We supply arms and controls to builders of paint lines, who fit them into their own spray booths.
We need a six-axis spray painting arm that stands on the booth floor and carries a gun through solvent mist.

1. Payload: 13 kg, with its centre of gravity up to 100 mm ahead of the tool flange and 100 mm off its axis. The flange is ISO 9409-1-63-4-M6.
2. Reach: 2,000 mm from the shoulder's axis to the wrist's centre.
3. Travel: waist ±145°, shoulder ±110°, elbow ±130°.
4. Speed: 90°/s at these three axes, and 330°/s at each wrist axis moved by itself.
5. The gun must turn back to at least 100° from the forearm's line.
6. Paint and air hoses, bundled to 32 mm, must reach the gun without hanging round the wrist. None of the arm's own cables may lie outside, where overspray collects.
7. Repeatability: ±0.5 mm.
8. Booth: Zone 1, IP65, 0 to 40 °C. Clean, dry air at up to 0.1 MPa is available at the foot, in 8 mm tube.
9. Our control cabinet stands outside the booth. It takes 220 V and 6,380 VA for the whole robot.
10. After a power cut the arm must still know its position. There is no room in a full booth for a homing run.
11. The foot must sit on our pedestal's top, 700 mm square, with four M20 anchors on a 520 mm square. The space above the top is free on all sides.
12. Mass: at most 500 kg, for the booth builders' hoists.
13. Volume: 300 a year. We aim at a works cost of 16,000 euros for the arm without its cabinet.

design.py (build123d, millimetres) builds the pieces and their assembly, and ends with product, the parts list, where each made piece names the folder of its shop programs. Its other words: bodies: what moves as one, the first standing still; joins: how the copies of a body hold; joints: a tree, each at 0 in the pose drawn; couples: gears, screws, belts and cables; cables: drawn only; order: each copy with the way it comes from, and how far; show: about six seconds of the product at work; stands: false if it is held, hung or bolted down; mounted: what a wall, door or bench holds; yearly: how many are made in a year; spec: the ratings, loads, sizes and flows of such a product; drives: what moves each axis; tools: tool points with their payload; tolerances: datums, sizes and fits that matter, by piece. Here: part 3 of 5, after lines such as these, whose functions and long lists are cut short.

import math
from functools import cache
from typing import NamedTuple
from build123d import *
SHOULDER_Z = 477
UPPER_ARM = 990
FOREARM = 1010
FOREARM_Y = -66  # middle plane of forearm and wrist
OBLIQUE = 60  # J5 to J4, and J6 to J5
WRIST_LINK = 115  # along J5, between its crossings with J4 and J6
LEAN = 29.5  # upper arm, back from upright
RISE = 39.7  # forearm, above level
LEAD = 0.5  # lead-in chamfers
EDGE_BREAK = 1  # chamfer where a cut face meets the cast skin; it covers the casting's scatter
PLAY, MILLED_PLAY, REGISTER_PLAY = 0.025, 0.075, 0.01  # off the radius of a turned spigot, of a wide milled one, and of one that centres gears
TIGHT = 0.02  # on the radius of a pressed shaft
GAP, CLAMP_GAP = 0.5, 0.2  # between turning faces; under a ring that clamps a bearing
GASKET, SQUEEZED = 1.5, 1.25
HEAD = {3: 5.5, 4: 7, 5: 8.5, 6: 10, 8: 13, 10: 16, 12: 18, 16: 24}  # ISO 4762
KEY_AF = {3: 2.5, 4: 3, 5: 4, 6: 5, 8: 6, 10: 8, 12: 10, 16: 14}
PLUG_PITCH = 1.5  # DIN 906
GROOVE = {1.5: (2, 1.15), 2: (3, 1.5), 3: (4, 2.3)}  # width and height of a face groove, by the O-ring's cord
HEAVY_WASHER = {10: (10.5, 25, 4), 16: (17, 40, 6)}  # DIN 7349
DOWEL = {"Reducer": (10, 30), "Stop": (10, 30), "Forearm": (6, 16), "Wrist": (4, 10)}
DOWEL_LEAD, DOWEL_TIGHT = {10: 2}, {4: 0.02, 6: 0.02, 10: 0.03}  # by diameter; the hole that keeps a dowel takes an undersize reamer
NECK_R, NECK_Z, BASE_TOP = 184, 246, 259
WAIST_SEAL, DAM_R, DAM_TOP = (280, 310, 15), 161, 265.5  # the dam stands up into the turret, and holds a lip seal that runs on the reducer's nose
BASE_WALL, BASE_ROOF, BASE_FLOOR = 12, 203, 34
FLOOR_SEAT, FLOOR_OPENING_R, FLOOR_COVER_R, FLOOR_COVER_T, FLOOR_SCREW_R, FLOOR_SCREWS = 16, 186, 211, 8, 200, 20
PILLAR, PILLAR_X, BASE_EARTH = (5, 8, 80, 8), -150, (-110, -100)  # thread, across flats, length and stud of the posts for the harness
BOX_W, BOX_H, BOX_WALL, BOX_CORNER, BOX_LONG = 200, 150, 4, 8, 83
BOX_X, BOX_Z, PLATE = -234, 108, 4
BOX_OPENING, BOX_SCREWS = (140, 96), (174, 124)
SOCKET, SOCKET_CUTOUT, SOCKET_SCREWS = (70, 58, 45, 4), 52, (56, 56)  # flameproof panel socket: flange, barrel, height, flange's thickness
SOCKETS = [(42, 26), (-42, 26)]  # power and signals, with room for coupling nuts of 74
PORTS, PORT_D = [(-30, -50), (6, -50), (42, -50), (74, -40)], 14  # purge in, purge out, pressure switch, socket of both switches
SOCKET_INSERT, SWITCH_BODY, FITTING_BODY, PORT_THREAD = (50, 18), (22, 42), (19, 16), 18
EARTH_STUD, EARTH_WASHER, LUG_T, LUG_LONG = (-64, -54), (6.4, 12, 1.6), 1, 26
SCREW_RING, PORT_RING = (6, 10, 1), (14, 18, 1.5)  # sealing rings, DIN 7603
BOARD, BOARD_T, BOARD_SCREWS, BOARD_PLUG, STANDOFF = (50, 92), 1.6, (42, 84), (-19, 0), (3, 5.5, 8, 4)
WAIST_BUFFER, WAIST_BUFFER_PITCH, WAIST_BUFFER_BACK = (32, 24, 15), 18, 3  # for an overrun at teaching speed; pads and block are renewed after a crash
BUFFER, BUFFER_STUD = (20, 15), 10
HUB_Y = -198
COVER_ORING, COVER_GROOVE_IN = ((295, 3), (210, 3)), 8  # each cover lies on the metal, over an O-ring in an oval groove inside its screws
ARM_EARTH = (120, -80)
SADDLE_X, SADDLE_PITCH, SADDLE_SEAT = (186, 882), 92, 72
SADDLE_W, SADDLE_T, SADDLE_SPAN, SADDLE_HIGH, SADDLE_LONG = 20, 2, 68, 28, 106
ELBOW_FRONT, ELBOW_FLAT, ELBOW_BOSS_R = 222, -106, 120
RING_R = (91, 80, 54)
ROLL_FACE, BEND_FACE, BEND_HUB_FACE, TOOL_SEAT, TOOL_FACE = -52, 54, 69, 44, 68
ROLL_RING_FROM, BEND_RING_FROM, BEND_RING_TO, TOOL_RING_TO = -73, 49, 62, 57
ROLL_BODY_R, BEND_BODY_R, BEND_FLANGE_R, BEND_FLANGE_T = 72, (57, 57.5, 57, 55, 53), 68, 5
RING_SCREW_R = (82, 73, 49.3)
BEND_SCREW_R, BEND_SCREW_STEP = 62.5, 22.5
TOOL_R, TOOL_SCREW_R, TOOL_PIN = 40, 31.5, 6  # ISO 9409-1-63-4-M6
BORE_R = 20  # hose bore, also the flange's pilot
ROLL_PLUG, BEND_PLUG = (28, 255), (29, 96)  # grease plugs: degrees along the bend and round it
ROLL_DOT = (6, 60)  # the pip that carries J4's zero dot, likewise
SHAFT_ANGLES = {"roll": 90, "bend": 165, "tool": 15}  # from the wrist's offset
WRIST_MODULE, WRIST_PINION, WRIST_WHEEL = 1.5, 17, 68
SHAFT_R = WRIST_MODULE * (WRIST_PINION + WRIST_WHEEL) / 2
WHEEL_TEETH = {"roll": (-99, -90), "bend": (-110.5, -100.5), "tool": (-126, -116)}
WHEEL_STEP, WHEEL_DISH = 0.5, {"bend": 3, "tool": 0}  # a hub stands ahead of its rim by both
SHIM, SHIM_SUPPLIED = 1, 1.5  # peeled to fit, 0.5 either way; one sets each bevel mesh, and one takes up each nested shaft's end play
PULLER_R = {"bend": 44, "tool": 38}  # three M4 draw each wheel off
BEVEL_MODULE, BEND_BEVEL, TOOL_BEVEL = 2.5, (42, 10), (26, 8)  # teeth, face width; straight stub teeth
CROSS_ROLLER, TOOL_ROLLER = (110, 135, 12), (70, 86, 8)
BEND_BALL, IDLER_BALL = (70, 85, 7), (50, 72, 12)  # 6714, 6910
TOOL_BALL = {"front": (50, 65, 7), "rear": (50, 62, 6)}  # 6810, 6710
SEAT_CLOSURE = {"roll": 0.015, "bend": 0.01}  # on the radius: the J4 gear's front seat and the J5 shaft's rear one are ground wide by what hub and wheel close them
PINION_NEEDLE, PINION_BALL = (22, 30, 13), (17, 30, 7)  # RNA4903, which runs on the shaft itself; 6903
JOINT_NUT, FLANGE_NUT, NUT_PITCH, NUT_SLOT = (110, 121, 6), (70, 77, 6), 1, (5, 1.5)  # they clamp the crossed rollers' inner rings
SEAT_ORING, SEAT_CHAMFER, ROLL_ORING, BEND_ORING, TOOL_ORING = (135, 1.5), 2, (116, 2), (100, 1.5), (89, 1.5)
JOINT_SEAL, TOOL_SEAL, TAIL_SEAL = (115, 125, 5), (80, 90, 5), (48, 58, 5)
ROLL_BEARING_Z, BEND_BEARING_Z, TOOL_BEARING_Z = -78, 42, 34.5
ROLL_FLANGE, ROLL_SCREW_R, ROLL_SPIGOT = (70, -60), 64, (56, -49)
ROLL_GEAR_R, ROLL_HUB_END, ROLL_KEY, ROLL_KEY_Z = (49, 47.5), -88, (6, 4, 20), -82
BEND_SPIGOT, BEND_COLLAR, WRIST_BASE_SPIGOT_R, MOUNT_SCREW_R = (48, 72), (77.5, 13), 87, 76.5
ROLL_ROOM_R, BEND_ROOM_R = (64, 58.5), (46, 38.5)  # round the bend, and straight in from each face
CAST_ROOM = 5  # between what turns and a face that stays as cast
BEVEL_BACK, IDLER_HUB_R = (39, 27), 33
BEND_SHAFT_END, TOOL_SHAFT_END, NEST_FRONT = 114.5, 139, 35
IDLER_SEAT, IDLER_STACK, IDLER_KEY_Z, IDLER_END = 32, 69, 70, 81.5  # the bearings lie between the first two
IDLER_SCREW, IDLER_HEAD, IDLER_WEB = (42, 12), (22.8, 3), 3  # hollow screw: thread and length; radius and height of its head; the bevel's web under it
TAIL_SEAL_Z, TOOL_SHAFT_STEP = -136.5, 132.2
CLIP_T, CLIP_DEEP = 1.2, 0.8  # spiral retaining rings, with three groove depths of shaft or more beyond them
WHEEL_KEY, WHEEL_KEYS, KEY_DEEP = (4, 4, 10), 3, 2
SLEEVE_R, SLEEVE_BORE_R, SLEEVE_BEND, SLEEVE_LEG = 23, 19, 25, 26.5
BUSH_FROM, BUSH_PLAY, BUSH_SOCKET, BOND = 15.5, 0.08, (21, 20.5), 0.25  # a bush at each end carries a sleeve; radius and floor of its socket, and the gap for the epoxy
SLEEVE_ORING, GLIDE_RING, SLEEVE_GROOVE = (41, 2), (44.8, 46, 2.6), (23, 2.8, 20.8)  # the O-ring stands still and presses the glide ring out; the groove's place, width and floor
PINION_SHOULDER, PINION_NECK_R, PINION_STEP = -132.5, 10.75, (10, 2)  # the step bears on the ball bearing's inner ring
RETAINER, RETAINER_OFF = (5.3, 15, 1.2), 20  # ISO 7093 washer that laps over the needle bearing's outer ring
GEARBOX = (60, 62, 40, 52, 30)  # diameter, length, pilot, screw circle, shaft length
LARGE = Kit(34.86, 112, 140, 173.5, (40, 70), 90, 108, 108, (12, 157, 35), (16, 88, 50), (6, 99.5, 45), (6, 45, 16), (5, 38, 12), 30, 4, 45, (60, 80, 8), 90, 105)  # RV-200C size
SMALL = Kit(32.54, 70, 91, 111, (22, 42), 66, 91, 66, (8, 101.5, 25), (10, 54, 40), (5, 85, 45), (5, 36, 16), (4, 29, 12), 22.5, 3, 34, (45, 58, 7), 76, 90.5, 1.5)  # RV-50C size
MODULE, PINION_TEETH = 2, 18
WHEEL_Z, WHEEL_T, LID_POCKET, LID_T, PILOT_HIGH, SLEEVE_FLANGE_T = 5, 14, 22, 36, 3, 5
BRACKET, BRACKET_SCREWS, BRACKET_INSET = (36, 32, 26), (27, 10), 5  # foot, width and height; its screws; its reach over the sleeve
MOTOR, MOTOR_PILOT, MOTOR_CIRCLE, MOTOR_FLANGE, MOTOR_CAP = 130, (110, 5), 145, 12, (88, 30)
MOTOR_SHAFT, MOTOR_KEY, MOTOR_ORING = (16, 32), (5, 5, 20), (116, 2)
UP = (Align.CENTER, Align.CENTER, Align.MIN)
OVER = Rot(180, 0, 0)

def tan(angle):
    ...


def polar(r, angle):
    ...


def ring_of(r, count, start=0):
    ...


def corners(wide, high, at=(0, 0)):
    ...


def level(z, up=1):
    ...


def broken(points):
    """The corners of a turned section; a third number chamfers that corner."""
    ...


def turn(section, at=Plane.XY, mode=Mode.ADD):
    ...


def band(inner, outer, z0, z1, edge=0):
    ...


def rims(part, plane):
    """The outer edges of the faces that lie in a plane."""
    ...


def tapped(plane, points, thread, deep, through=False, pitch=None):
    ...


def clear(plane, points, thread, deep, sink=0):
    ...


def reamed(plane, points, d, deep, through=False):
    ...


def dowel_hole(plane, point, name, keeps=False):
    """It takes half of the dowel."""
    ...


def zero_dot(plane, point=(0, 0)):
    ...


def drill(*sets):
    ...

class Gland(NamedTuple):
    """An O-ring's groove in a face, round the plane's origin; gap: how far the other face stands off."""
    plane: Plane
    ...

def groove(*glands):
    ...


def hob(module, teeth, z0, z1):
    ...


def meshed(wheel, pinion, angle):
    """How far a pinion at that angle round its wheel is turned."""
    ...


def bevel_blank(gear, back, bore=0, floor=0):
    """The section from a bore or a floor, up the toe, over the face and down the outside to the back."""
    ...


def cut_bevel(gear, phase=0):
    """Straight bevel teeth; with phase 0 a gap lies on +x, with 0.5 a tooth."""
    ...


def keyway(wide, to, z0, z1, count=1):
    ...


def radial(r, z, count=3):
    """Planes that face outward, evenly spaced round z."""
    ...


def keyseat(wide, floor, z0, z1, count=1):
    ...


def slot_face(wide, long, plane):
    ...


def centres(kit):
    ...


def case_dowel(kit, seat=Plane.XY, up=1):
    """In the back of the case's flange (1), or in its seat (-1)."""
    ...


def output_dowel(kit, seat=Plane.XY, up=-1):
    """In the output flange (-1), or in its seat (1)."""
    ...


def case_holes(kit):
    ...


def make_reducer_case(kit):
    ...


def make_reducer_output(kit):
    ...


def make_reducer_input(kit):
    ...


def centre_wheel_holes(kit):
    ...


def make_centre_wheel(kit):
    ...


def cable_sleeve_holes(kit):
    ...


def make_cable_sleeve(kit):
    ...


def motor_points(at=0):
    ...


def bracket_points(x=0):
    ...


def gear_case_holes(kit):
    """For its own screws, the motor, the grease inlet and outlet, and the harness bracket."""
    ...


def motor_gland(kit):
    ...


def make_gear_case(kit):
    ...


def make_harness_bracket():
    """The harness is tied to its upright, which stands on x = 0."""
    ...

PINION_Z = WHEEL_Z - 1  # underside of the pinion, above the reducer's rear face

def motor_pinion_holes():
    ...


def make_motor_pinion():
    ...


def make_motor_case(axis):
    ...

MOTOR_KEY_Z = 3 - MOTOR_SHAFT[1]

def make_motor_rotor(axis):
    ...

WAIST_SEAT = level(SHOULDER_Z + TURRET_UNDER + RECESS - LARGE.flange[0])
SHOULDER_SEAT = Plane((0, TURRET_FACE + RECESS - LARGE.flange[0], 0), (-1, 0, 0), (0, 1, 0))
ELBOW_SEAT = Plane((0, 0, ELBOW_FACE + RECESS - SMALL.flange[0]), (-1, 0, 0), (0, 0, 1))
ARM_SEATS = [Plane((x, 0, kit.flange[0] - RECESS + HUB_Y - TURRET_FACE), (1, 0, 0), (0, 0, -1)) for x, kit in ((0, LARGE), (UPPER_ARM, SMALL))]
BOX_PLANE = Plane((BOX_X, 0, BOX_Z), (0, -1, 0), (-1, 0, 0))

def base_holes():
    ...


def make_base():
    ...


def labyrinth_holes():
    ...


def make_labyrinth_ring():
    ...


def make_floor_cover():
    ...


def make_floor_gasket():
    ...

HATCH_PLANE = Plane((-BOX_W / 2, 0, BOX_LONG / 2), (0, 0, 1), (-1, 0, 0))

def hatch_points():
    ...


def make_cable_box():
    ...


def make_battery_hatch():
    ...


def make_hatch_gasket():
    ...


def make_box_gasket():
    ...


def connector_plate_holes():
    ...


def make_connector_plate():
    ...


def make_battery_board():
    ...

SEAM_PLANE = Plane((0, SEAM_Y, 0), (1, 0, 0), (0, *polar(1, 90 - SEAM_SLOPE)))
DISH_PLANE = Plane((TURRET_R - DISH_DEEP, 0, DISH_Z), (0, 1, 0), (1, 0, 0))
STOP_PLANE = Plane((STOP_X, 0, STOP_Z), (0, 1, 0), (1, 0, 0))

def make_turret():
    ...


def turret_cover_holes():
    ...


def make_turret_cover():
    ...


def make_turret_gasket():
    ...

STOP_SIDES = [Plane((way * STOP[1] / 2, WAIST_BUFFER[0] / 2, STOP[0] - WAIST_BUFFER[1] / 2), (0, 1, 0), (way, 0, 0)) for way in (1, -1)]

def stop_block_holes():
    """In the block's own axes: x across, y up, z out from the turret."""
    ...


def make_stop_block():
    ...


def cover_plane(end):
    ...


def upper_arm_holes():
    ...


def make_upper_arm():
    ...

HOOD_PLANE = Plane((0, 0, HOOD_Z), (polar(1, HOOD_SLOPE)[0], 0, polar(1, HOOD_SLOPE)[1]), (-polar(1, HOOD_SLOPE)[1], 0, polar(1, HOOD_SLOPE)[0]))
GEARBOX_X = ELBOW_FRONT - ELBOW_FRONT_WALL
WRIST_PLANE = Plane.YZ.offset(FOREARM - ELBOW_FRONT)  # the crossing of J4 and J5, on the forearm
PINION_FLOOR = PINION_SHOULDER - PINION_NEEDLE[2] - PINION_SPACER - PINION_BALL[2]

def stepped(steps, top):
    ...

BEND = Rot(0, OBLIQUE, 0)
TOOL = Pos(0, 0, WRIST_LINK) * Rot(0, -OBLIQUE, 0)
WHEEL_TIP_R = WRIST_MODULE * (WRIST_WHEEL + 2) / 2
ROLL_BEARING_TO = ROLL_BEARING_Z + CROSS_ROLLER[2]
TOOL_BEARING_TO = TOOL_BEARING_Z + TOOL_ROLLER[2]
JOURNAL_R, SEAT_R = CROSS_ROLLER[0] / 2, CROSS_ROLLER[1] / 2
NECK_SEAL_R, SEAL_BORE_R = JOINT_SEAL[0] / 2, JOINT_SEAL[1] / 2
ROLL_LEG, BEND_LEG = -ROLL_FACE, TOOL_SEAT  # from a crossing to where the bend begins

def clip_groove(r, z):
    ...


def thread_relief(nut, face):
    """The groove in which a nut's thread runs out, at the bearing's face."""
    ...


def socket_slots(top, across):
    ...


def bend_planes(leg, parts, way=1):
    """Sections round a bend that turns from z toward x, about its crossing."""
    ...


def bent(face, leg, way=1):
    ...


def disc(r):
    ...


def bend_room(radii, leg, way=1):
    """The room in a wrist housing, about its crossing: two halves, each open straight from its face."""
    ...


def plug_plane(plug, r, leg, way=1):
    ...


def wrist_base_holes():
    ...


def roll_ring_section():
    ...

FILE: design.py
def roll_ring_holes():
    return [clear(level(ROLL_FACE - GAP), wrist_base_holes()[1].points, 5, ROLL_FACE - GAP - ROLL_BEARING_TO, 4), zero_dot(level(ROLL_FACE - GAP), polar(ROLL_BODY_R + 4, ROLL_DOT[1]))]


@cache
def make_roll_ring():
    with BuildPart() as ring:
        turn(roll_ring_section())
        drill(*roll_ring_holes())
    return ring.part


def roll_hub_section():
    (flange, under), (spigot, front) = ROLL_FLANGE, ROLL_SPIGOT
    return broken([(ROLL_GEAR_R[1], ROLL_HUB_END, LEAD), (JOURNAL_R, ROLL_HUB_END, LEAD), (JOURNAL_R, ROLL_BEARING_TO), (NECK_SEAL_R, ROLL_BEARING_TO, LEAD), (NECK_SEAL_R, under),
                   (flange, under, LEAD), (flange, ROLL_FACE, LEAD), (spigot - PLAY, ROLL_FACE), (spigot - PLAY, front, LEAD), (ROLL_GEAR_R[1], front, LEAD)])


ROLL_GROOVE = thread_relief(JOINT_NUT, ROLL_BEARING_Z)
ROLL_KEYWAY_R = ROLL_GEAR_R[1] - KEY_DEEP + ROLL_KEY[1] + 0.1


def roll_hub_holes():
    return [clear(level(ROLL_FLANGE[1], -1), ring_of(ROLL_SCREW_R, 12, 15), 4, ROLL_FACE - ROLL_FLANGE[1], 4), dowel_hole(level(ROLL_FACE), (-ROLL_SCREW_R, 0), "Wrist")._replace(deep=6)]


@cache
def make_roll_hub():
    with BuildPart() as hub:
        turn(roll_hub_section())
        turn(ROLL_GROOVE, mode=Mode.SUBTRACT)
        keyway(ROLL_KEY[0], ROLL_KEYWAY_R, ROLL_HUB_END, ROLL_SPIGOT[1])
        drill(*roll_hub_holes())
    return hub.part


def wheel_hub(axis):
    """Rear and front face of a wrist wheel's hub."""
    return WHEEL_TEETH[axis][0] + WHEEL_DISH[axis], WHEEL_TEETH[axis][1] + WHEEL_DISH[axis] + WHEEL_STEP


def roll_gear_section():
    (rear, teeth), front, seat, wide = WHEEL_TEETH["roll"], ROLL_SPIGOT[1], BEND_BALL[1] / 2, BEND_BALL[2]
    ledge, front_seat = wheel_hub("bend")[1] + SHIM + wide, seat + SEAT_CLOSURE["roll"]
    return broken([(seat, rear, LEAD), (WHEEL_TIP_R, rear, LEAD), (WHEEL_TIP_R, teeth, LEAD), (ROLL_GEAR_R[0], teeth), (ROLL_GEAR_R[0], ROLL_HUB_END), (ROLL_GEAR_R[1] + TIGHT, ROLL_HUB_END),
                   (ROLL_GEAR_R[1] + TIGHT, front, LEAD), (front_seat, front, LEAD), (front_seat, front - wide), (seat - 2.5, front - wide), (seat - 2.5, ledge), (seat, ledge)])


@cache
def make_roll_gear():
    with BuildPart() as gear:
        turn(roll_gear_section())
        hob(WRIST_MODULE, WRIST_WHEEL, *WHEEL_TEETH["roll"])
        keyseat(ROLL_KEY[0], ROLL_GEAR_R[1] - KEY_DEEP, ROLL_KEY_Z, ROLL_KEY_Z + ROLL_KEY[2])
    return gear.part


NEST = {"bend": BEND_BALL[0] / 2, "tool": TOOL_BALL["front"][0] / 2}  # journals of the two inner shafts


def nest_key_z(axis):
    """Where the keys begin, on a shaft whose z points rearward."""
    return -wheel_hub(axis)[1] + 0.25


def nest_groove(axis):
    return clip_groove(NEST[axis], -wheel_hub(axis)[0])


def ball_seats(front, rear, front_ball, rear_ball, sunk=0, closure=0):
    """A bore with a bearing at each end, from rear to front."""
    way, a, b = min(front_ball[1], rear_ball[1]) / 2 - 2, rear - sunk - rear_ball[2], front + front_ball[2]
    return [(rear_ball[1] / 2 + closure, rear, LEAD), (rear_ball[1] / 2 + closure, a), (way, a), (way, b), (front_ball[1] / 2, b), (front_ball[1] / 2, front, LEAD)]


BEND_SHAFT_SEATS = NEST_FRONT, BEND_SHAFT_END, TOOL_BALL["front"], TOOL_BALL["rear"], 0, SEAT_CLOSURE["bend"]
BEND_HUB_SEATS = IDLER_SEAT, BEND_SPIGOT[1], IDLER_BALL, IDLER_BALL, BEND_SPIGOT[1] - IDLER_STACK


def bend_shaft_section():
    r, shoulder = NEST["bend"], -ROLL_SPIGOT[1] - SHIM
    return broken([*bevel_blank(BEND_BEVEL, BEVEL_BACK[0], floor=NEST_FRONT), (r + 2.5, BEVEL_BACK[0]), (r + 2.5, shoulder), (r, shoulder), (r, BEND_SHAFT_END, LEAD), *ball_seats(*BEND_SHAFT_SEATS)])

def sleeve_socket():
    """The counterbore of a small bevel gear, in which a bore sleeve's bush and glide ring run."""
    return [(BORE_R, SLEEVE_LEG + GAP), (SLEEVE_R, SLEEVE_LEG + GAP), *bevel_blank(TOOL_BEVEL, BEVEL_BACK[1], bore=SLEEVE_R)]


def tool_shaft_section():
    r, tail, step = NEST["tool"], TAIL_SEAL[0] / 2, TOOL_SHAFT_STEP
    return broken([*sleeve_socket(), (r + 2, BEVEL_BACK[1]), (r + 2, NEST_FRONT - SHIM), (r, NEST_FRONT - SHIM), (r, step - 1), (tail, step), (tail, TOOL_SHAFT_END, 1), (BORE_R, TOOL_SHAFT_END, 1.5)])


def nested_shaft(section, gear, axis):
    with BuildPart() as shaft:
        turn(section)
        turn(nest_groove(axis), mode=Mode.SUBTRACT)
        keyseat(WHEEL_KEY[0], NEST[axis] - KEY_DEEP, nest_key_z(axis), nest_key_z(axis) + WHEEL_KEY[2], WHEEL_KEYS)
        cut_bevel(gear)
    return shaft.part


@cache
def make_bend_shaft():
    return nested_shaft(bend_shaft_section(), BEND_BEVEL, "bend")


@cache
def make_tool_shaft():
    return nested_shaft(tool_shaft_section(), TOOL_BEVEL, "tool")


def wrist_wheel_section(axis):
    r, (z0, z1), (rear, front) = NEST[axis], WHEEL_TEETH[axis], wheel_hub(axis)
    recess = [(r + 5, rear), (r + 5, z0)] if WHEEL_DISH[axis] else []
    return broken([(r - TIGHT, rear, 0.3), *recess, (WHEEL_TIP_R, z0, LEAD), (WHEEL_TIP_R, z1, LEAD), (r + 6.5, z1), (r + 6.5, front), (r - TIGHT, front, 0.3)])


def wheel_keyway_r(axis):
    return NEST[axis] - KEY_DEEP + WHEEL_KEY[1] + 0.1


def puller_holes(axis):
    z0, z1 = WHEEL_TEETH[axis]
    return tapped(level(z0, -1), ring_of(PULLER_R[axis], WHEEL_KEYS, 180 / WHEEL_KEYS), 4, z1 - z0, through=True)


@cache
def make_wrist_wheel(axis):
    with BuildPart() as wheel:
        turn(wrist_wheel_section(axis))
        keyway(WHEEL_KEY[0], wheel_keyway_r(axis), *wheel_hub(axis), WHEEL_KEYS)
        drill(puller_holes(axis))
        hob(WRIST_MODULE, WRIST_WHEEL, *WHEEL_TEETH[axis])
    return wheel.part


BEND_SEAT = BEND_FACE - CLAMP_GAP
BEND_NUT_Z = BEND_BEARING_Z - JOINT_NUT[2]
ROLL_GLAND = Gland(level(ROLL_FACE, -1), ROLL_ORING)


def roll_housing_holes():
    return {"hub": tapped(level(ROLL_FACE, -1), roll_hub_holes()[0].points, 4, 9.5), "ring": tapped(Plane(BEND * Pos(0, 0, BEND_SEAT)), ring_of(RING_SCREW_R[1], 6, 45), 4, 9),
            "dowel": dowel_hole(level(ROLL_FACE, -1), (-ROLL_SCREW_R, 0), "Wrist", keeps=True), "zero": zero_dot(plug_plane(ROLL_DOT, ROLL_BODY_R + 1, ROLL_LEG)),
            "plug": tapped(plug_plane(ROLL_PLUG, ROLL_BODY_R + 1, ROLL_LEG), [(0, 0)], 12, ROLL_BODY_R + 2 - ROLL_ROOM_R[1], True, PLUG_PITCH)}


@cache
def roll_housing_skin():
    with BuildPart() as skin:
        add(bent(Rot(0, 0, 90) * disc(ROLL_BODY_R), ROLL_LEG))
        collar, back = BEND_COLLAR[0] - MILLED_PLAY, BEND_FACE - BEND_COLLAR[1]
        turn(broken([(0, back), (collar, back, EDGE_BREAK), (collar, BEND_SEAT), (0, BEND_SEAT)]), Plane(BEND))
        turn([(0, -5), (11, -5), (9, 0), (0, 0)], roll_housing_holes()["plug"].plane)
        turn([(0, -3), (4.5, -3), (3, 0), (0, 0)], roll_housing_holes()["zero"].plane)
    return skin.part


def roll_housing_seats():
    """Radius and floor of each bored step: for the hub's spigot along J4, and for the bearing and its nut along J5."""
    return [(ROLL_SPIGOT[0], -BEVEL_BACK[0] - CAST_ROOM)], [(SEAT_R, BEND_BEARING_Z), (SEAT_R - 4, BEND_NUT_Z - 1.5)]


@cache
def make_roll_housing():
    with BuildPart() as housing:
        add(roll_housing_skin())
        chamfer(rims(housing, level(ROLL_FACE)), EDGE_BREAK)
        chamfer(rims(housing, Plane(BEND).offset(BEND_SEAT)), LEAD)
        add(bend_room(ROLL_ROOM_R, ROLL_LEG), mode=Mode.SUBTRACT)
        spigot, bearing = roll_housing_seats()
        turn(band(spigot[0][0], ROLL_ROOM_R[1] + 1, ROLL_FACE, spigot[0][1]))  # the lip that takes the hub's spigot
        turn(stepped(bearing, BEND_FACE + 1), Plane(BEND), Mode.SUBTRACT)
        turn([(0, BEND_SEAT - SEAT_CHAMFER), (SEAT_R, BEND_SEAT - SEAT_CHAMFER), (SEAT_R + SEAT_CHAMFER, BEND_SEAT), (0, BEND_SEAT)], Plane(BEND), Mode.SUBTRACT)  # for the O-ring
        groove(ROLL_GLAND)
        drill(*roll_housing_holes().values())
    return housing.part


def bend_ring_section():
    return broken([(SEAL_BORE_R, BEND_FACE), (BEND_COLLAR[0], BEND_FACE), (BEND_COLLAR[0], BEND_RING_FROM, LEAD), (RING_R[1], BEND_RING_FROM, LEAD), (RING_R[1], BEND_RING_TO, 1.5), (SEAL_BORE_R, BEND_RING_TO, LEAD)])


def bend_ring_holes():
    return [clear(level(BEND_RING_TO), roll_housing_holes()["ring"].points, 4, BEND_RING_TO - BEND_FACE, 3), zero_dot(level(BEND_RING_TO), (0, RING_SCREW_R[1]))]


@cache
def make_bend_ring():
    with BuildPart() as ring:
        turn(bend_ring_section())
        drill(*bend_ring_holes())
    return ring.part


def bend_hub_section():
    (spigot, front), under = BEND_SPIGOT, BEND_RING_TO + GAP
    return broken([*bevel_blank(BEND_BEVEL, BEND_NUT_Z, floor=IDLER_SEAT), (JOURNAL_R, BEND_NUT_Z, LEAD), (JOURNAL_R, BEND_FACE), (NECK_SEAL_R, BEND_FACE, LEAD), (NECK_SEAL_R, under),
                   (BEND_FLANGE_R, under, LEAD), (BEND_FLANGE_R, BEND_HUB_FACE, LEAD), (spigot - PLAY, BEND_HUB_FACE), (spigot - PLAY, front, LEAD), *ball_seats(*BEND_HUB_SEATS)])


BEND_GROOVE = thread_relief(JOINT_NUT, BEND_BEARING_Z)
BEND_DOWEL = polar(BEND_SCREW_R, 6 * BEND_SCREW_STEP)


def bend_points():
    return [polar(BEND_SCREW_R, k * BEND_SCREW_STEP) for k in range(-5, 6)]


def bend_hub_holes():
    thick = BEND_HUB_FACE - BEND_RING_TO - GAP
    return [tapped(level(BEND_HUB_FACE), bend_points(), 4, thick, through=True), reamed(level(BEND_HUB_FACE), [BEND_DOWEL], DOWEL["Wrist"][0], thick, True),
            zero_dot(radial(BEND_FLANGE_R, BEND_HUB_FACE - thick / 2, 4)[1])]


@cache
def make_bend_hub():
    with BuildPart() as hub:
        turn(bend_hub_section())
        turn(BEND_GROOVE, mode=Mode.SUBTRACT)
        drill(*bend_hub_holes())
        cut_bevel(BEND_BEVEL, 0.5)
    return hub.part


IDLER_HEAD_Z = IDLER_END + GAP + IDLER_WEB
IDLER_THREAD_Z = IDLER_HEAD_Z - IDLER_SCREW[1] - 2 * NUT_PITCH
IDLER_BORE_R = (IDLER_SCREW[0] - NUT_PITCH) / 2
IDLER_KEYWAY = wheel_keyway_r("tool"), IDLER_KEY_Z + WHEEL_KEY[2] + 1 - IDLER_STACK  # in the bevel: the cutter's circle, and its depth
IDLER_GROOVE = thread_relief(IDLER_SCREW, -NUT_PITCH)


def idler_shaft_section():
    r, shoulder = NEST["tool"], IDLER_SEAT - SHIM
    return broken([(IDLER_BORE_R, SLEEVE_LEG + GAP), *sleeve_socket()[1:], (r + 2, BEVEL_BACK[1]), (r + 2, shoulder), (r, shoulder), (r, IDLER_END, LEAD), (IDLER_BORE_R, IDLER_END, 0.8)])


@cache
def make_idler_shaft():
    with BuildPart() as shaft:
        turn(idler_shaft_section())
        turn(band(0, IDLER_SCREW[0] / 2, IDLER_THREAD_Z, IDLER_END), mode=Mode.SUBTRACT)
        keyseat(WHEEL_KEY[0], NEST["tool"] - KEY_DEEP, IDLER_KEY_Z, IDLER_KEY_Z + WHEEL_KEY[2], WHEEL_KEYS)
        cut_bevel(TOOL_BEVEL, 0.5)
    return shaft.part


def idler_bevel_section():
    bore, way = NEST["tool"] + 0.01, IDLER_SCREW[0] / 2 + 0.25
    head, floor, end = (WRIST_LINK - z for z in (IDLER_HEAD_Z, IDLER_END + GAP, IDLER_STACK))
    return broken([(way, head), (SLEEVE_R, head), *sleeve_socket()[2:], (IDLER_HUB_R, BEVEL_BACK[1]), (IDLER_HUB_R, end - 1, LEAD), (NEST["tool"] + 4.5, end - 1), (NEST["tool"] + 4.5, end),
                   (bore, end, LEAD), (bore, floor), (way, floor)])


@cache
def make_idler_bevel():
    with BuildPart() as gear:
        turn(idler_bevel_section())
        with BuildSketch(level(WRIST_LINK - IDLER_STACK)):
            with PolarLocations(IDLER_KEYWAY[0] - 2, WHEEL_KEYS):
                SlotCenterToCenter(4, WHEEL_KEY[0])
        extrude(amount=-IDLER_KEYWAY[1], mode=Mode.SUBTRACT)
        cut_bevel(TOOL_BEVEL)
    return gear.part


def idler_screw_section():
    (d, long), (head, high) = IDLER_SCREW, IDLER_HEAD
    return broken([(SLEEVE_BORE_R, -long, LEAD), (d / 2, -long, 0.7), (d / 2, 0), (head, 0), (head, high, 0.3), (SLEEVE_BORE_R, high, LEAD)])


@cache
def make_idler_screw():
    """It draws the idler's shim, inner rings, spacer and second bevel together. It bears with z = 0, and has four slots for a socket."""
    with BuildPart() as hollow:
        turn(idler_screw_section())
        turn(IDLER_GROOVE, mode=Mode.SUBTRACT)
        socket_slots(IDLER_HEAD[1], 2 * IDLER_HEAD[0])
    return hollow.part


SECOND_CROSSING = Pos(0, 0, WRIST_LINK)
BEND_GLAND, TOOL_GLAND = Gland(level(BEND_HUB_FACE, -1), BEND_ORING), Gland(Plane(TOOL * Pos(0, 0, TOOL_SEAT)), TOOL_ORING, CLAMP_GAP)


def bend_housing_holes():
    plug = Plane(SECOND_CROSSING * plug_plane(BEND_PLUG, BEND_BODY_R[1] + 1.5, BEND_LEG, -1).location)
    return {"hub": clear(level(BEND_HUB_FACE + BEND_FLANGE_T), bend_points(), 4, BEND_FLANGE_T), "ring": tapped(Plane(TOOL * Pos(0, 0, TOOL_SEAT)), ring_of(RING_SCREW_R[2], 8, 22.5), 3, 7.5),
            "dowel": dowel_hole(level(BEND_HUB_FACE + BEND_FLANGE_T), BEND_DOWEL, "Wrist", keeps=True)._replace(deep=BEND_FLANGE_T, through=True),
            "plug": tapped(plug, [(0, 0)], 12, BEND_BODY_R[1] + 2 - BEND_ROOM_R[1], True, PLUG_PITCH)}


@cache
def bend_housing_skin():
    with BuildPart() as skin:
        places = bend_planes(BEND_LEG, [k / (len(BEND_BODY_R) - 1) for k in range(len(BEND_BODY_R))], -1)
        loft([SECOND_CROSSING * place * disc(r) for place, r in zip(places, BEND_BODY_R)])
        turn(band(0, BEND_FLANGE_R, BEND_HUB_FACE, BEND_HUB_FACE + BEND_FLANGE_T))
        turn([(0, -5), (11, -5), (9, 0), (0, 0)], bend_housing_holes()["plug"].plane)
    return skin.part


def bend_housing_seats():
    return [(BEND_SPIGOT[0], BEND_SPIGOT[1] + GAP)], [(TOOL_ROLLER[1] / 2, TOOL_BEARING_Z), (TOOL_ROLLER[1] / 2 - 2.5, TOOL_BEARING_Z - FLANGE_NUT[2] - CAST_ROOM)]


@cache
def make_bend_housing():
    with BuildPart() as housing:
        add(bend_housing_skin())
        add([SECOND_CROSSING * core for core in bend_room(BEND_ROOM_R, BEND_LEG, -1)], mode=Mode.SUBTRACT)
        spigot, bearing = bend_housing_seats()
        turn(stepped(spigot, BEND_HUB_FACE - 1), mode=Mode.SUBTRACT)
        turn(stepped(bearing, TOOL_SEAT + 1), Plane(TOOL), Mode.SUBTRACT)
        groove(BEND_GLAND, TOOL_GLAND)
        drill(*bend_housing_holes().values())
    return housing.part


TOOL_SEAL_Z = TOOL_RING_TO - TOOL_SEAL[2] - GAP


def tool_ring_section():
    spigot, under = TOOL_ROLLER[1] / 2 - PLAY, TOOL_SEAT + CLAMP_GAP
    return broken([(TOOL_R + GAP, TOOL_BEARING_TO), (spigot, TOOL_BEARING_TO, 0.3), (spigot, under), (RING_R[2], under, LEAD), (RING_R[2], TOOL_RING_TO, LEAD), (TOOL_SEAL[1] / 2, TOOL_RING_TO, 0.3),
                   (TOOL_SEAL[1] / 2, TOOL_SEAL_Z), (TOOL_R + GAP, TOOL_SEAL_Z)])


def tool_ring_holes():
    return [clear(level(TOOL_RING_TO), bend_housing_holes()["ring"].points, 3, TOOL_RING_TO - TOOL_SEAT - CLAMP_GAP, 3), zero_dot(level(TOOL_RING_TO), (0, RING_SCREW_R[2]))]


@cache
def make_tool_ring():
    with BuildPart() as ring:
        turn(tool_ring_section())
        drill(*tool_ring_holes())
    return ring.part


def tool_flange_section():
    r, shoulder = TOOL_ROLLER[0] / 2, TOOL_BEARING_TO + SHIM
    return broken([*sleeve_socket(), (r, BEVEL_BACK[1], LEAD), (r, shoulder), (TOOL_R, shoulder, LEAD), (TOOL_R, TOOL_FACE, 1), (BORE_R, TOOL_FACE, 1)])


TOOL_GROOVE = thread_relief(FLANGE_NUT, TOOL_BEARING_Z)
TOOL_DOT = zero_dot(radial(TOOL_R, TOOL_RING_TO + 4, 4)[1])


def tool_flange_holes():  # ISO 9409-1-63-4-M6
    return [tapped(level(TOOL_FACE), ring_of(TOOL_SCREW_R, 4, 45), 6, 12), reamed(level(TOOL_FACE), [(TOOL_SCREW_R, 0)], TOOL_PIN, 9)]


@cache
def make_tool_flange():
    with BuildPart() as flange:
        turn(tool_flange_section())
        turn(TOOL_GROOVE, mode=Mode.SUBTRACT)
        drill(*tool_flange_holes(), TOOL_DOT)
        cut_bevel(TOOL_BEVEL, 0.5)
    return flange.part


SLEEVE_ENDS = [OVER, BEND]


@cache
def make_bore_sleeve():
    leg, outer = SLEEVE_BEND * tan(OBLIQUE / 2), SLEEVE_R - 0.25
    bore, spigot, tip = SLEEVE_BORE_R, BUSH_SOCKET[0] - BOND, BUSH_SOCKET[1] - BOND
    with BuildPart() as sleeve:
        add(bent(Face(Wire.make_circle(outer), [Wire.make_circle(bore)]), leg))
        for end in SLEEVE_ENDS:
            turn(broken([(bore, leg), (outer, leg), (outer, BUSH_FROM), (spigot, BUSH_FROM), (spigot, tip, LEAD), (bore, tip)]), Plane(end))
    return sleeve.part


def sleeve_bush_section():
    r, (socket, floor) = SLEEVE_R - BUSH_PLAY, BUSH_SOCKET
    return broken([(socket, BUSH_FROM, 0.3), (r, BUSH_FROM, 0.3), (r, SLEEVE_LEG, LEAD), (SLEEVE_BORE_R, SLEEVE_LEG, 1.2), (SLEEVE_BORE_R, floor, LEAD), (socket, floor)])


BUSH_GROOVE = band(SLEEVE_GROOVE[2], SLEEVE_R, SLEEVE_GROOVE[0] - SLEEVE_GROOVE[1] / 2, SLEEVE_GROOVE[0] + SLEEVE_GROOVE[1] / 2)


@cache
def make_sleeve_bush():
    """Two are bonded on each bore sleeve, in a jig. The lands beside the groove run in a gear's ground socket, and take the hoses' drag off the seal."""
    with BuildPart() as bush:
        turn(sleeve_bush_section())
        turn(BUSH_GROOVE, mode=Mode.SUBTRACT)
    return bush.part


# ================================================================ standard parts
def hexagon_socket(across, top, deep):
    with BuildSketch(level(top)) as socket:
        RegularPolygon(across / 2, 6, major_radius=False)
    return Solid.extrude(socket.sketch.faces()[0], (0, 0, -deep))


def screw_size(name):
    return [float(v) for v in name.split("M")[1].split("x")]


@cache
def make_screw(name):
    d, long = screw_size(name)
    r, tip = d / 2, (d / 2, -long, 0.1 * d)
    head, top, key = {"ISO4762": ([(r, 0), (HEAD[d] / 2, 0), (HEAD[d] / 2, d, 0.1 * d)], d, KEY_AF[d]),
                      "ISO7380": ([(r, 0), (0.875 * d, 0), (0.875 * d, 0.08 * d), (0.79 * d, 0.22 * d), (0.6 * d, 0.42 * d), (0.36 * d, 0.55 * d)], 0.55 * d, KEY_AF[d] - 1),
                      "ISO10642": ([(r, -0.62 * d), (1.12 * d, 0)], 0, KEY_AF[d] - 1),
                      "ISO4026": ([(r, 0)], 0, r)}[name.split()[0]]
    with BuildPart() as screw:
        turn(broken([(0, -long), tip, *head, (0, top)]))
        add(hexagon_socket(key, top, 0.45 * d), mode=Mode.SUBTRACT)
    return screw.part


@cache
def make_nut(d, across, high):
    with BuildPart() as nut:
        with BuildSketch():
            RegularPolygon(across / 2, 6, major_radius=False)
            Circle(d / 2, mode=Mode.SUBTRACT)
        extrude(amount=high)
    return nut.part


def pillar_threads(size):
    return [tapped(level(size[2]), [(0, 0)], size[0], 2 * size[0])]


@cache
def make_pillar(size):
    """A hexagon standoff that stands on z = 0, with its stud below."""
    d, across, long, stud = size
    with BuildPart() as pillar:
        with BuildSketch():
            RegularPolygon(across / 2, 6, major_radius=False)
        extrude(amount=long)
        turn(broken([(0, -stud), (d / 2, -stud, 0.1 * d), (d / 2, 0), (0, 0)]))
        drill(*[holes._replace(deep=holes.thread_deep + 0.5) for holes in pillar_threads(size)])
    return pillar.part


@cache
def make_plain_ring(bore, outside, thick):
    with BuildPart() as ring:
        turn(band(bore / 2, outside / 2, 0, thick))
    return ring.part


@cache
def make_taper_plug(d):  # DIN 906
    with BuildPart() as plug:
        turn(band(0, d / 2, -10, 0, 0.9)[2:6] + [(0, 0), (0, -10)])
        add(hexagon_socket(d / 2, 0, 5), mode=Mode.SUBTRACT)
    return plug.part


@cache
def make_bearing_ring(size, outer):
    """A ring of a slim bearing; its row of balls or rollers is drawn as a ridge on the inner ring."""
    pitch, middle, ridge = (size[0] + size[1]) / 4, size[2] / 2, (size[1] - size[0]) / 9
    side = pitch + (0.25 if outer else -0.25)
    rim, crest = size[outer] / 2, max(side, pitch)
    track = [(side, middle + ridge), (crest, middle + ridge), (crest + ridge, middle), (crest, middle - ridge), (side, middle - ridge)]
    with BuildPart() as ring:
        turn(broken([(side, 0), (rim, 0, 0.3), (rim, size[2], 0.3), (side, size[2]), *dict.fromkeys(track)]))
    return ring.part


@cache
def make_needle_bearing(size):
    """An outer ring with its caged needles, which are drawn as one band"""
    needles, rib, outside, wide = size[0] / 2 + 0.015, size[0] / 2 + 0.6, size[1] / 2, size[2]
    with BuildPart() as ring:
        turn(broken([(rib, 0), (outside, 0, 0.3), (outside, wide, 0.3), (rib, wide), (rib, wide - 2), (needles, wide - 2, 0.3), (needles, 2, 0.3), (rib, 2)]))
    return ring.part


@cache
def make_lip_seal(size):
    """Its open side faces the grease at z = 0."""
    r, room, wide = size[0] / 2, (size[1] - size[0]) / 2, size[2]
    with BuildPart() as seal:
        turn([(r + a * room, b * wide) for a, b in ((0.93, 1), (1, 0.9), (1, 0.1), (0.93, 0), (0.72, 0), (0.72, 0.72), (0.36, 0.72), (0.36, 0.1), (0.2, 0.05), (0, 0.28), (0.18, 0.72), (0.2, 1))])
    return seal.part


@cache
def make_circlip(inner, outer, thick):
    with BuildPart() as clip:
        turn(band(inner / 2, outer / 2, 0, thick))
        Box(outer, 3, 3 * thick, align=(Align.MIN, Align.CENTER, Align.CENTER), mode=Mode.SUBTRACT)
    return clip.part


def make_retaining_ring(r):
    return make_circlip(2 * (r - CLIP_DEEP), 2 * r + 6, CLIP_T)


@cache
def make_key(size):  # DIN 6885 A
    with BuildPart() as key:
        extrude(slot_face(size[0], size[2], Plane.XY), size[1])
    return key.part


def key_place(size, floor, z):
    return radial(floor, z + size[2] / 2)[0].location


@cache
def make_dowel(name):
    """The chamfered end, which goes in first, lies on z = 0."""
    d, long = DOWEL[name]
    lead = DOWEL_LEAD[d]
    with BuildPart() as dowel:
        with Locations((0, 0, lead)):
            Cylinder(d / 2, long - lead, align=UP)
        fillet(dowel.edges().sort_by(Axis.Z)[-1], 0.08 * d)
        Cone(d / 2 - lead * tan(15), d / 2, lead, align=UP)
    return dowel.part


@cache
def make_diamond_pin(name):
    """The round half, from z = 0, is pressed in. The other half bears on two lands, and is relieved along x."""
    d, long = DOWEL[name]
    r, head, land, waist = d / 2, d / 2 - 0.015, d / 8, 0.36 * d
    with BuildPart() as pin:
        turn(broken([(0, 0), (r, 0, 0.08 * d), (r, long / 2), (head, long / 2), (head, long, 0.1 * d), (0, long)]))
        with BuildSketch(level(long / 2)):
            Rectangle(2 * d, 2 * d)
            Polygon((waist, 0), (land, r), (-land, r), (-waist, 0), (-land, -r), (land, -r), align=None, mode=Mode.SUBTRACT)
        extrude(amount=long, mode=Mode.SUBTRACT)
    return pin.part


@cache
def make_o_ring(size):
    with BuildPart() as ring:
        Torus(sum(size) / 2, size[1] / 2)
    return ring.part


def shim_size(axis):
    return 2 * NEST[axis], 2 * NEST[axis] + 5, SHIM


def make_shim(axis):
    bore, outside, thick = shim_size(axis)
    return make_plain_ring(bore + 0.1, outside, thick)


WAIST_BUFFER_HOLES = clear(level(WAIST_BUFFER[2]), ring_of(WAIST_BUFFER_PITCH / 2, 2), 4, WAIST_BUFFER[2], WAIST_BUFFER[2] - WAIST_BUFFER_BACK)


@cache
def make_waist_buffer():
    with BuildPart() as pad:
        with BuildSketch():
            RectangleRounded(*WAIST_BUFFER[:2], 2)
        extrude(amount=WAIST_BUFFER[2])
        chamfer(pad.edges().group_by(Axis.Z)[-1], 1)
        drill(WAIST_BUFFER_HOLES)
    return pad.part


@cache
def make_buffer(size):
    with BuildPart() as buffer:
        turn(broken([(0, -BUFFER_STUD), (3, -BUFFER_STUD, 0.6), (3, 0), (size[0] / 2, 0), (size[0] / 2, size[1], 2), (0, size[1])]))
    return buffer.part


@cache
def make_socket():
    flange, barrel, high, thick = SOCKET
    with BuildPart() as socket:
        with BuildSketch():
            RectangleRounded(flange, flange, 6)
        extrude(amount=thick)
        r, (insert, deep) = barrel / 2, SOCKET_INSERT
        turn(broken([(0, -deep), (insert / 2, -deep, 1), (insert / 2, 0), (r, 0), (r, high, 1), (r - 4, high), (r - 4, high - 20), (0, high - 20)]))
        with BuildSketch(level(high - 20)):  # contacts
            with HexLocations(4, 4, 4):
                Circle(1.5)
        extrude(amount=-10, mode=Mode.SUBTRACT)
        drill(clear(level(thick), corners(*SOCKET_SCREWS), 5, thick))
    return socket.part


@cache
def make_port_unit(body, bore):
    """A fitting, switch or socket that stands inside the box, with its threaded port through the plate."""
    with BuildPart() as unit:
        turn(broken([(0, -body[1]), (body[0] / 2, -body[1], 1), (body[0] / 2, 0), (PORT_D / 2, 0), (PORT_D / 2, PORT_THREAD, 0.6), (0, PORT_THREAD)]))
        with BuildSketch():
            RegularPolygon(body[0] / 2 + 0.5, 6, major_radius=False)
        extrude(amount=-6)
        turn(band(0, 4, PORT_THREAD - bore, PORT_THREAD), mode=Mode.SUBTRACT)
    return unit.part


@cache
def make_ring_terminal():
    with BuildPart() as terminal:
        with BuildSketch():
            Circle(6)
            Rectangle(14, 5, align=(Align.MIN, Align.CENTER))
            Circle(3.2, mode=Mode.SUBTRACT)
        extrude(amount=LUG_T)
        turn(band(1.8, 3.3, 12, LUG_LONG), Plane((0, 0, LUG_T + 1.8), (0, 1, 0), (1, 0, 0)))
    return terminal.part


# ================================================================ where everything sits
def up(z):
    return Pos(0, 0, z)


def spun(angle):
    return Rot(0, 0, angle)


TURRET_AT = up(SHOULDER_Z)
ARM_AT = Pos(0, HUB_Y, SHOULDER_Z) * Rot(90, 0, 0) * spun(90 + LEAN)
ELBOW_AT = Pos(-polar(UPPER_ARM, LEAN)[1], FOREARM_Y, SHOULDER_Z + polar(UPPER_ARM, LEAN)[0]) * Rot(-90, 0, 0) * spun(-RISE)
FOREARM_AT = ELBOW_AT * Pos(ELBOW_FRONT, 0, 0)
ROLL_AT = FOREARM_AT * WRIST_PLANE.location
BEND_AT = ROLL_AT * BEND
TOOL_AT = BEND_AT * TOOL
IDLER_BEVEL_AT = BEND_AT * SECOND_CROSSING * OVER
BOX_AT = BOX_PLANE.location * up(SQUEEZED)
PLATE_AT = BOX_AT * up(BOX_LONG)
HATCH_AT = BOX_AT * HATCH_PLANE.location * up(SQUEEZED)
BOARD_PLACE = HATCH_AT * up(-STANDOFF[2]) * OVER
EARTH_AT = [PLATE_AT * Pos(*EARTH_STUD) * OVER * spun(-60), up(BASE_ROOF) * OVER * Pos(*BASE_EARTH) * spun(140), ARM_AT * Pos(*ARM_EARTH, SADDLE_SEAT) * spun(160)]
PORT_AT = [PLATE_AT * Pos(*port, -PORT_RING[2]) for port in PORTS]
FLOOR_AT = up(FLOOR_SEAT) * OVER
DOME_AT = TURRET_AT * SEAM_PLANE.location
HOOD_AT = ELBOW_AT * HOOD_PLANE.location
STOP_AT = TURRET_AT * STOP_PLANE.location
COVER_AT = [ARM_AT * cover_plane(end).location for end in (0, 1)]
COVER_RING_AT = [at * up(-GROOVE[ring[1]][1] / 2) for at, ring in zip(COVER_AT, COVER_ORING)]
SADDLE_AT = [*[ARM_AT * Pos(x, 0, SADDLE_SEAT) for x in SADDLE_X], Pos(PILLAR_X, 0, BASE_ROOF - PILLAR[2]) * OVER]
SLEEVE_AT = [ROLL_AT, BEND_AT * SECOND_CROSSING * spun(180)]

MAIN, BIG, WRIST = ("waist", "shoulder", "elbow"), ("waist", "shoulder"), tuple(SHAFT_ANGLES)
KIT = dict(zip(MAIN, (LARGE, LARGE, SMALL)))
CASE_AT = dict(zip(MAIN, (WAIST_SEAT.location, TURRET_AT * SHOULDER_SEAT.location, ELBOW_AT * ELBOW_SEAT.location)))
OUTPUT_AT = dict(zip(MAIN, (WAIST_SEAT.location, *[ARM_AT * seat.location for seat in ARM_SEATS])))
WHEEL_AT = {a: CASE_AT[a] * up(KIT[a].rear + WHEEL_Z) for a in MAIN}
LID_AT = {a: CASE_AT[a] * up(KIT[a].rear) for a in MAIN}
BRACKET_AT = {a: LID_AT[a] * Pos(BRACKET_INSET - KIT[a].sleeve_r, 0, LID_T) for a in ("waist", "elbow")}
MOTOR_AT = {a: LID_AT[a] * Pos(centres(KIT[a]), 0, LID_T) for a in MAIN}
ROTOR_AT = {a: MOTOR_AT[a] * spun(meshed(KIT[a].teeth, PINION_TEETH, 0)) for a in MAIN}
PINION_AT = {a: ROTOR_AT[a] * up(PINION_Z - LID_T) for a in MAIN}
SHAFT_AT = {a: ROLL_AT * Pos(*polar(SHAFT_R, angle)) * spun(meshed(WRIST_WHEEL, WRIST_PINION, angle)) for a, angle in SHAFT_ANGLES.items()}
GEARBOX_AT = {a: ROLL_AT * Pos(*polar(SHAFT_R, angle), GEARBOX_X - FOREARM) for a, angle in SHAFT_ANGLES.items()}
GEARBOX_SHAFT_AT = {a: SHAFT_AT[a] * up(GEARBOX_X - FOREARM) for a in WRIST}
WRIST_MOTOR_AT = {a: GEARBOX_AT[a] * up(-GEARBOX[1]) * spun(90) * OVER for a in WRIST}
PINION_NEEDLES = [SHAFT_AT[a] * up(PINION_SHOULDER - PINION_NEEDLE[2]) for a in WRIST]
PINION_BALLS = [SHAFT_AT[a] * up(PINION_FLOOR) for a in WRIST]
RETAINER_AT = [ROLL_AT * spun(angle) * Pos(SHAFT_R - RETAINER_OFF, 0, PINION_SHOULDER) for angle in SHAFT_ANGLES.values()]
BEND_BALLS = [ROLL_AT * up(z) for z in (ROLL_SPIGOT[1] - BEND_BALL[2], wheel_hub("bend")[1] + SHIM)]
TOOL_BALLS = {"front": ROLL_AT * up(-NEST_FRONT - TOOL_BALL["front"][2]), "rear": ROLL_AT * up(-BEND_SHAFT_END)}
IDLER_BALLS = [BEND_AT * up(z) for z in (IDLER_SEAT, IDLER_STACK - IDLER_BALL[2])]

IDLER_KEY_AT = [BEND_AT * spun(360 * k / WHEEL_KEYS) * key_place(WHEEL_KEY, NEST["tool"] - KEY_DEEP, IDLER_KEY_Z) for k in range(WHEEL_KEYS)]
WHEEL_KEY_AT = {a: [ROLL_AT * OVER * spun(360 * k / WHEEL_KEYS) * key_place(WHEEL_KEY, r - KEY_DEEP, nest_key_z(a)) for k in range(WHEEL_KEYS)] for a, r in NEST.items()}
WAIST_BUFFER_AT = [STOP_AT * side.location for side in STOP_SIDES]
CROSS_ROLLERS = [ROLL_AT * up(ROLL_BEARING_Z), BEND_AT * up(BEND_BEARING_Z)]

SCREWS = {"Labyrinth screw": "ISO10642 M5x12", "Floor screw": "ISO7380 M6x16", "Box screw": "ISO4762 M6x100", "Socket screw": "ISO4762 M5x8", "Hatch screw": "ISO4762 M4x10", "Board screw": "ISO4762 M3x6",
          "Earth screw": "ISO4762 M6x12", "Earth stud": "ISO4762 M6x20", "Dome screw": "ISO4762 M5x18", "Stop screw": "ISO4762 M10x35", "Buffer screw": "ISO4762 M4x12", "Bracket screw": "ISO4762 M5x8",
          "Arm cover screw": "ISO4762 M6x16", "Saddle screw": "ISO4762 M5x10", "Hood screw": "ISO4762 M5x18",
          "Forearm screw": "ISO4762 M6x25", "Motor screw": "ISO4762 M8x25", "Pinion set screw": "ISO4026 M5x6", "Gearbox screw": "ISO4762 M5x20", "Wrist motor screw": "ISO4762 M4x12",
          "Retainer screw": "ISO7380 M5x10", "Wrist base screw": "ISO4762 M6x25", "Roll ring screw": "ISO4762 M5x20", "Roll hub screw": "ISO4762 M4x12", "Bend ring screw": "ISO4762 M4x12",
          "Bend hub screw": "ISO4762 M4x10", "Tool ring screw": "ISO4762 M3x16",
          **{f"{size} {name} screw": f"ISO4762 M{screw[0]}x{screw[2]}" for size, kit in (("Large", LARGE), ("Small", SMALL))
             for name, screw in zip(("case", "output", "lid", "wheel", "sleeve"), (kit.case_screw, kit.output_screw, kit.lid_screw, kit.wheel_screw, kit.sleeve_screw))}}


def screw(name):
    return make_screw(SCREWS[name])


def seats(frame, *holes, lift=0):
    return [frame * place for h in holes for place in h.places(lift)]


def spots(frame, points, z=0):
    return [frame * Pos(*p, z) for p in points]


def half_in(name):
    return up(-DOWEL[name][1] / 2)


def toward_pilot(frame, hole):
    """A dowel's seat, with x on the line from the pilot."""
    (x, y), = hole.points
    return seats(frame, hole)[0] * spun(math.degrees(math.atan2(y, x)))


OUTPUT_SEATS = {"waist": seats(Pos(), base_holes()["output"]), **{a: seats(ARM_AT, upper_arm_holes()[a]) for a in MAIN[1:]}}
WASHER = {a: HEAVY_WASHER[KIT[a].output_screw[0]] for a in MAIN}


if __name__ == "__main__":
    assembly = Compound(children=[
        Pos() * make_base(),  # Base-1
        up(DAM_TOP - WAIST_SEAL[2]) * make_lip_seal(WAIST_SEAL),  # Waist seal-1
        up(BASE_TOP) * make_labyrinth_ring(),  # Labyrinth ring-1
        *[p * screw("Labyrinth screw") for p in seats(up(BASE_TOP), *labyrinth_holes(), lift=-0.1)],  # Labyrinth screw
        FLOOR_AT * make_floor_gasket(),  # Floor gasket-1
        FLOOR_AT * up(SQUEEZED) * make_floor_cover(),  # Floor cover-1
        *[p * screw("Floor screw") for p in seats(Pos(), base_holes()["floor"], lift=SQUEEZED + FLOOR_COVER_T)],  # Floor screw
        *[p * make_pillar(PILLAR) for p in seats(Pos(), base_holes()["pillars"])],  # Harness post
        BOX_PLANE.location * make_box_gasket(),  # Box gasket-1
        BOX_AT * make_cable_box(),  # Cable box-1
        PLATE_AT * make_connector_plate(),  # Connector plate-1
        *[p * make_plain_ring(SCREW_RING[0] + 0.2, *SCREW_RING[1:]) for p in spots(PLATE_AT, corners(*BOX_SCREWS), PLATE)],  # Screw sealing ring
        *[p * screw("Box screw") for p in spots(PLATE_AT, corners(*BOX_SCREWS), PLATE + SCREW_RING[2])],  # Box screw
        PLATE_AT * Pos(*SOCKETS[0], PLATE) * make_socket(),  # Power socket-1
        PLATE_AT * Pos(*SOCKETS[1], PLATE) * make_socket(),  # Signal socket-1
        *[p * screw("Socket screw") for p in seats(PLATE_AT, connector_plate_holes()["sockets"], lift=SOCKET[3])],  # Socket screw
        PORT_AT[0] * make_port_unit(FITTING_BODY, PORT_THREAD + FITTING_BODY[1]),  # Purge inlet-1
        PORT_AT[1] * make_port_unit(SWITCH_BODY, PORT_THREAD + SWITCH_BODY[1]),  # Flow switch-1
        PORT_AT[2] * make_port_unit(SWITCH_BODY, PORT_THREAD),  # Pressure switch-1
        PORT_AT[3] * make_port_unit(FITTING_BODY, PORT_THREAD / 2),  # Switch socket-1
        *[p * make_nut(PORT_D, 21, 7) for p in spots(PLATE_AT, PORTS, PLATE)],  # Port nut
        *[p * make_plain_ring(PORT_RING[0] + 0.2, *PORT_RING[1:]) for p in PORT_AT],  # Port sealing ring
        *[p * make_plain_ring(*EARTH_WASHER) for p in EARTH_AT],  # Earth washer
        *[p * up(EARTH_WASHER[2]) * make_ring_terminal() for p in EARTH_AT],  # Earth terminal
        EARTH_AT[0] * up(EARTH_WASHER[2] + LUG_T) * screw("Earth stud"),  # Earth stud-1
        *[p * up(EARTH_WASHER[2] + LUG_T) * screw("Earth screw") for p in EARTH_AT[1:]],  # Earth screw
        PLATE_AT * Pos(*EARTH_STUD, PLATE) * make_nut(6, 10, 5.2),  # Earth nut-1
        HATCH_AT * up(-SQUEEZED) * make_hatch_gasket(),  # Hatch gasket-1
        HATCH_AT * make_battery_hatch(),  # Battery hatch-1
        *[p * screw("Hatch screw") for p in spots(HATCH_AT, hatch_points(), PLATE)],  # Hatch screw
        *[p * OVER * make_pillar(STANDOFF) for p in spots(HATCH_AT, corners(*BOARD_SCREWS))],  # Standoff
        BOARD_PLACE * make_battery_board(),  # Battery board-1
        *[p * screw("Board screw") for p in spots(BOARD_PLACE, corners(*BOARD_SCREWS), BOARD_T)],  # Board screw

        TURRET_AT * make_turret(),  # Turret-1
        DOME_AT * make_turret_gasket(),  # Turret gasket-1
        DOME_AT * up(SQUEEZED) * make_turret_cover(),  # Turret cover-1
        *[p * screw("Dome screw") for p in seats(DOME_AT, *turret_cover_holes(), lift=SQUEEZED)],  # Dome screw
        TURRET_AT * DISH_PLANE.location * make_taper_plug(12),  # Turret plug-1
        STOP_AT * make_stop_block(),  # Stop block-1
        *[p * screw("Stop screw") for p in seats(STOP_AT, stop_block_holes()["screws"])],  # Stop screw
        seats(STOP_AT, stop_block_holes()["dowel"])[0] * half_in("Stop") * make_dowel("Stop"),  # Stop dowel-1
        *[p * make_waist_buffer() for p in WAIST_BUFFER_AT],  # Waist buffer
        *[p * screw("Buffer screw") for at in WAIST_BUFFER_AT for p in seats(at, WAIST_BUFFER_HOLES)],  # Buffer screw

        *[CASE_AT[a] * make_reducer_case(LARGE) for a in BIG],  # Large reducer case
        *[OUTPUT_AT[a] * make_reducer_output(LARGE) for a in BIG],  # Large reducer output
        *[CASE_AT[a] * make_reducer_input(LARGE) for a in BIG],  # Large reducer input
        *[WHEEL_AT[a] * make_centre_wheel(LARGE) for a in BIG],  # Large centre wheel
        *[OUTPUT_AT[a] * make_cable_sleeve(LARGE) for a in BIG],  # Large cable sleeve
        *[LID_AT[a] * make_gear_case(LARGE) for a in BIG],  # Large gear case
        *[LID_AT[a] * up(LID_T - LARGE.seal[2]) * make_lip_seal(LARGE.seal) for a in BIG],  # Large sleeve seal
        *[p * screw("Large case screw") for a in BIG for p in seats(CASE_AT[a], case_holes(LARGE)[0])],  # Large case screw
        *[p * make_plain_ring(*WASHER[a]) for a in BIG for p in OUTPUT_SEATS[a]],  # Large output washer
        *[p * up(WASHER[a][2]) * screw("Large output screw") for a in BIG for p in OUTPUT_SEATS[a]],  # Large output screw
        *[p * screw("Large lid screw") for a in BIG for p in seats(LID_AT[a], gear_case_holes(LARGE)[0])],  # Large lid screw
        *[p * screw("Large wheel screw") for a in BIG for p in seats(WHEEL_AT[a], *centre_wheel_holes(LARGE))],  # Large wheel screw
        *[p * screw("Large sleeve screw") for a in BIG for p in seats(OUTPUT_AT[a], *cable_sleeve_holes(LARGE))],  # Large sleeve screw
        CASE_AT["elbow"] * make_reducer_case(SMALL),  # Small reducer case-1
        OUTPUT_AT["elbow"] * make_reducer_output(SMALL),  # Small reducer output-1
        CASE_AT["elbow"] * make_reducer_input(SMALL),  # Small reducer input-1
        WHEEL_AT["elbow"] * make_centre_wheel(SMALL),  # Small centre wheel-1
        OUTPUT_AT["elbow"] * make_cable_sleeve(SMALL),  # Small cable sleeve-1
        LID_AT["elbow"] * make_gear_case(SMALL),  # Small gear case-1
        LID_AT["elbow"] * up(LID_T - SMALL.seal[2]) * make_lip_seal(SMALL.seal),  # Small sleeve seal-1
        *[p * screw("Small case screw") for p in seats(CASE_AT["elbow"], case_holes(SMALL)[0])],  # Small case screw
        *[p * make_plain_ring(*WASHER["elbow"]) for p in OUTPUT_SEATS["elbow"]],  # Small output washer
        *[p * up(WASHER["elbow"][2]) * screw("Small output screw") for p in OUTPUT_SEATS["elbow"]],  # Small output screw
        *[p * screw("Small lid screw") for p in seats(LID_AT["elbow"], gear_case_holes(SMALL)[0])],  # Small lid screw
        *[p * screw("Small wheel screw") for p in seats(WHEEL_AT["elbow"], *centre_wheel_holes(SMALL))],  # Small wheel screw
        *[p * screw("Small sleeve screw") for p in seats(OUTPUT_AT["elbow"], *cable_sleeve_holes(SMALL))],  # Small sleeve screw
        *[toward_pilot(*at) * half_in("Reducer") * make_diamond_pin("Reducer") for a in MAIN for at in ((CASE_AT[a], case_dowel(KIT[a])), (OUTPUT_AT[a], output_dowel(KIT[a])))],  # Reducer dowel
        *[LID_AT[a] * motor_gland(KIT[a]).place() * make_o_ring(MOTOR_ORING) for a in MAIN],  # Motor O-ring
        *[p * make_taper_plug(12) for a in MAIN for p in seats(LID_AT[a], gear_case_holes(KIT[a])[2])],  # Grease plug
        *[p * make_harness_bracket() for p in BRACKET_AT.values()],  # Harness bracket
        *[p * screw("Bracket screw") for at in BRACKET_AT.values() for p in spots(at, bracket_points(), SADDLE_T)],  # Bracket screw
        MOTOR_AT["waist"] * make_motor_case("waist"),  # Waist motor-1
        ROTOR_AT["waist"] * make_motor_rotor("waist"),  # Waist rotor-1
        MOTOR_AT["shoulder"] * make_motor_case("shoulder"),  # Shoulder motor-1
        ROTOR_AT["shoulder"] * make_motor_rotor("shoulder"),  # Shoulder rotor-1
        MOTOR_AT["elbow"] * make_motor_case("elbow"),  # Elbow motor-1
        ROTOR_AT["elbow"] * make_motor_rotor("elbow"),  # Elbow rotor-1
        *[p * screw("Motor screw") for a in MAIN for p in spots(MOTOR_AT[a], motor_points(), MOTOR_FLANGE)],  # Motor screw
        *[ROTOR_AT[a] * key_place(MOTOR_KEY, MOTOR_SHAFT[0] / 2 - 3, MOTOR_KEY_Z) * make_key(MOTOR_KEY) for a in MAIN],  # Motor key
        *[PINION_AT[a] * make_motor_pinion() for a in MAIN],  # Motor pinion
        *[p * screw("Pinion set screw") for a in MAIN for p in seats(PINION_AT[a], *motor_pinion_holes(), lift=-1)],  # Pinion set screw

        ARM_AT * make_upper_arm(),  # Upper arm-1
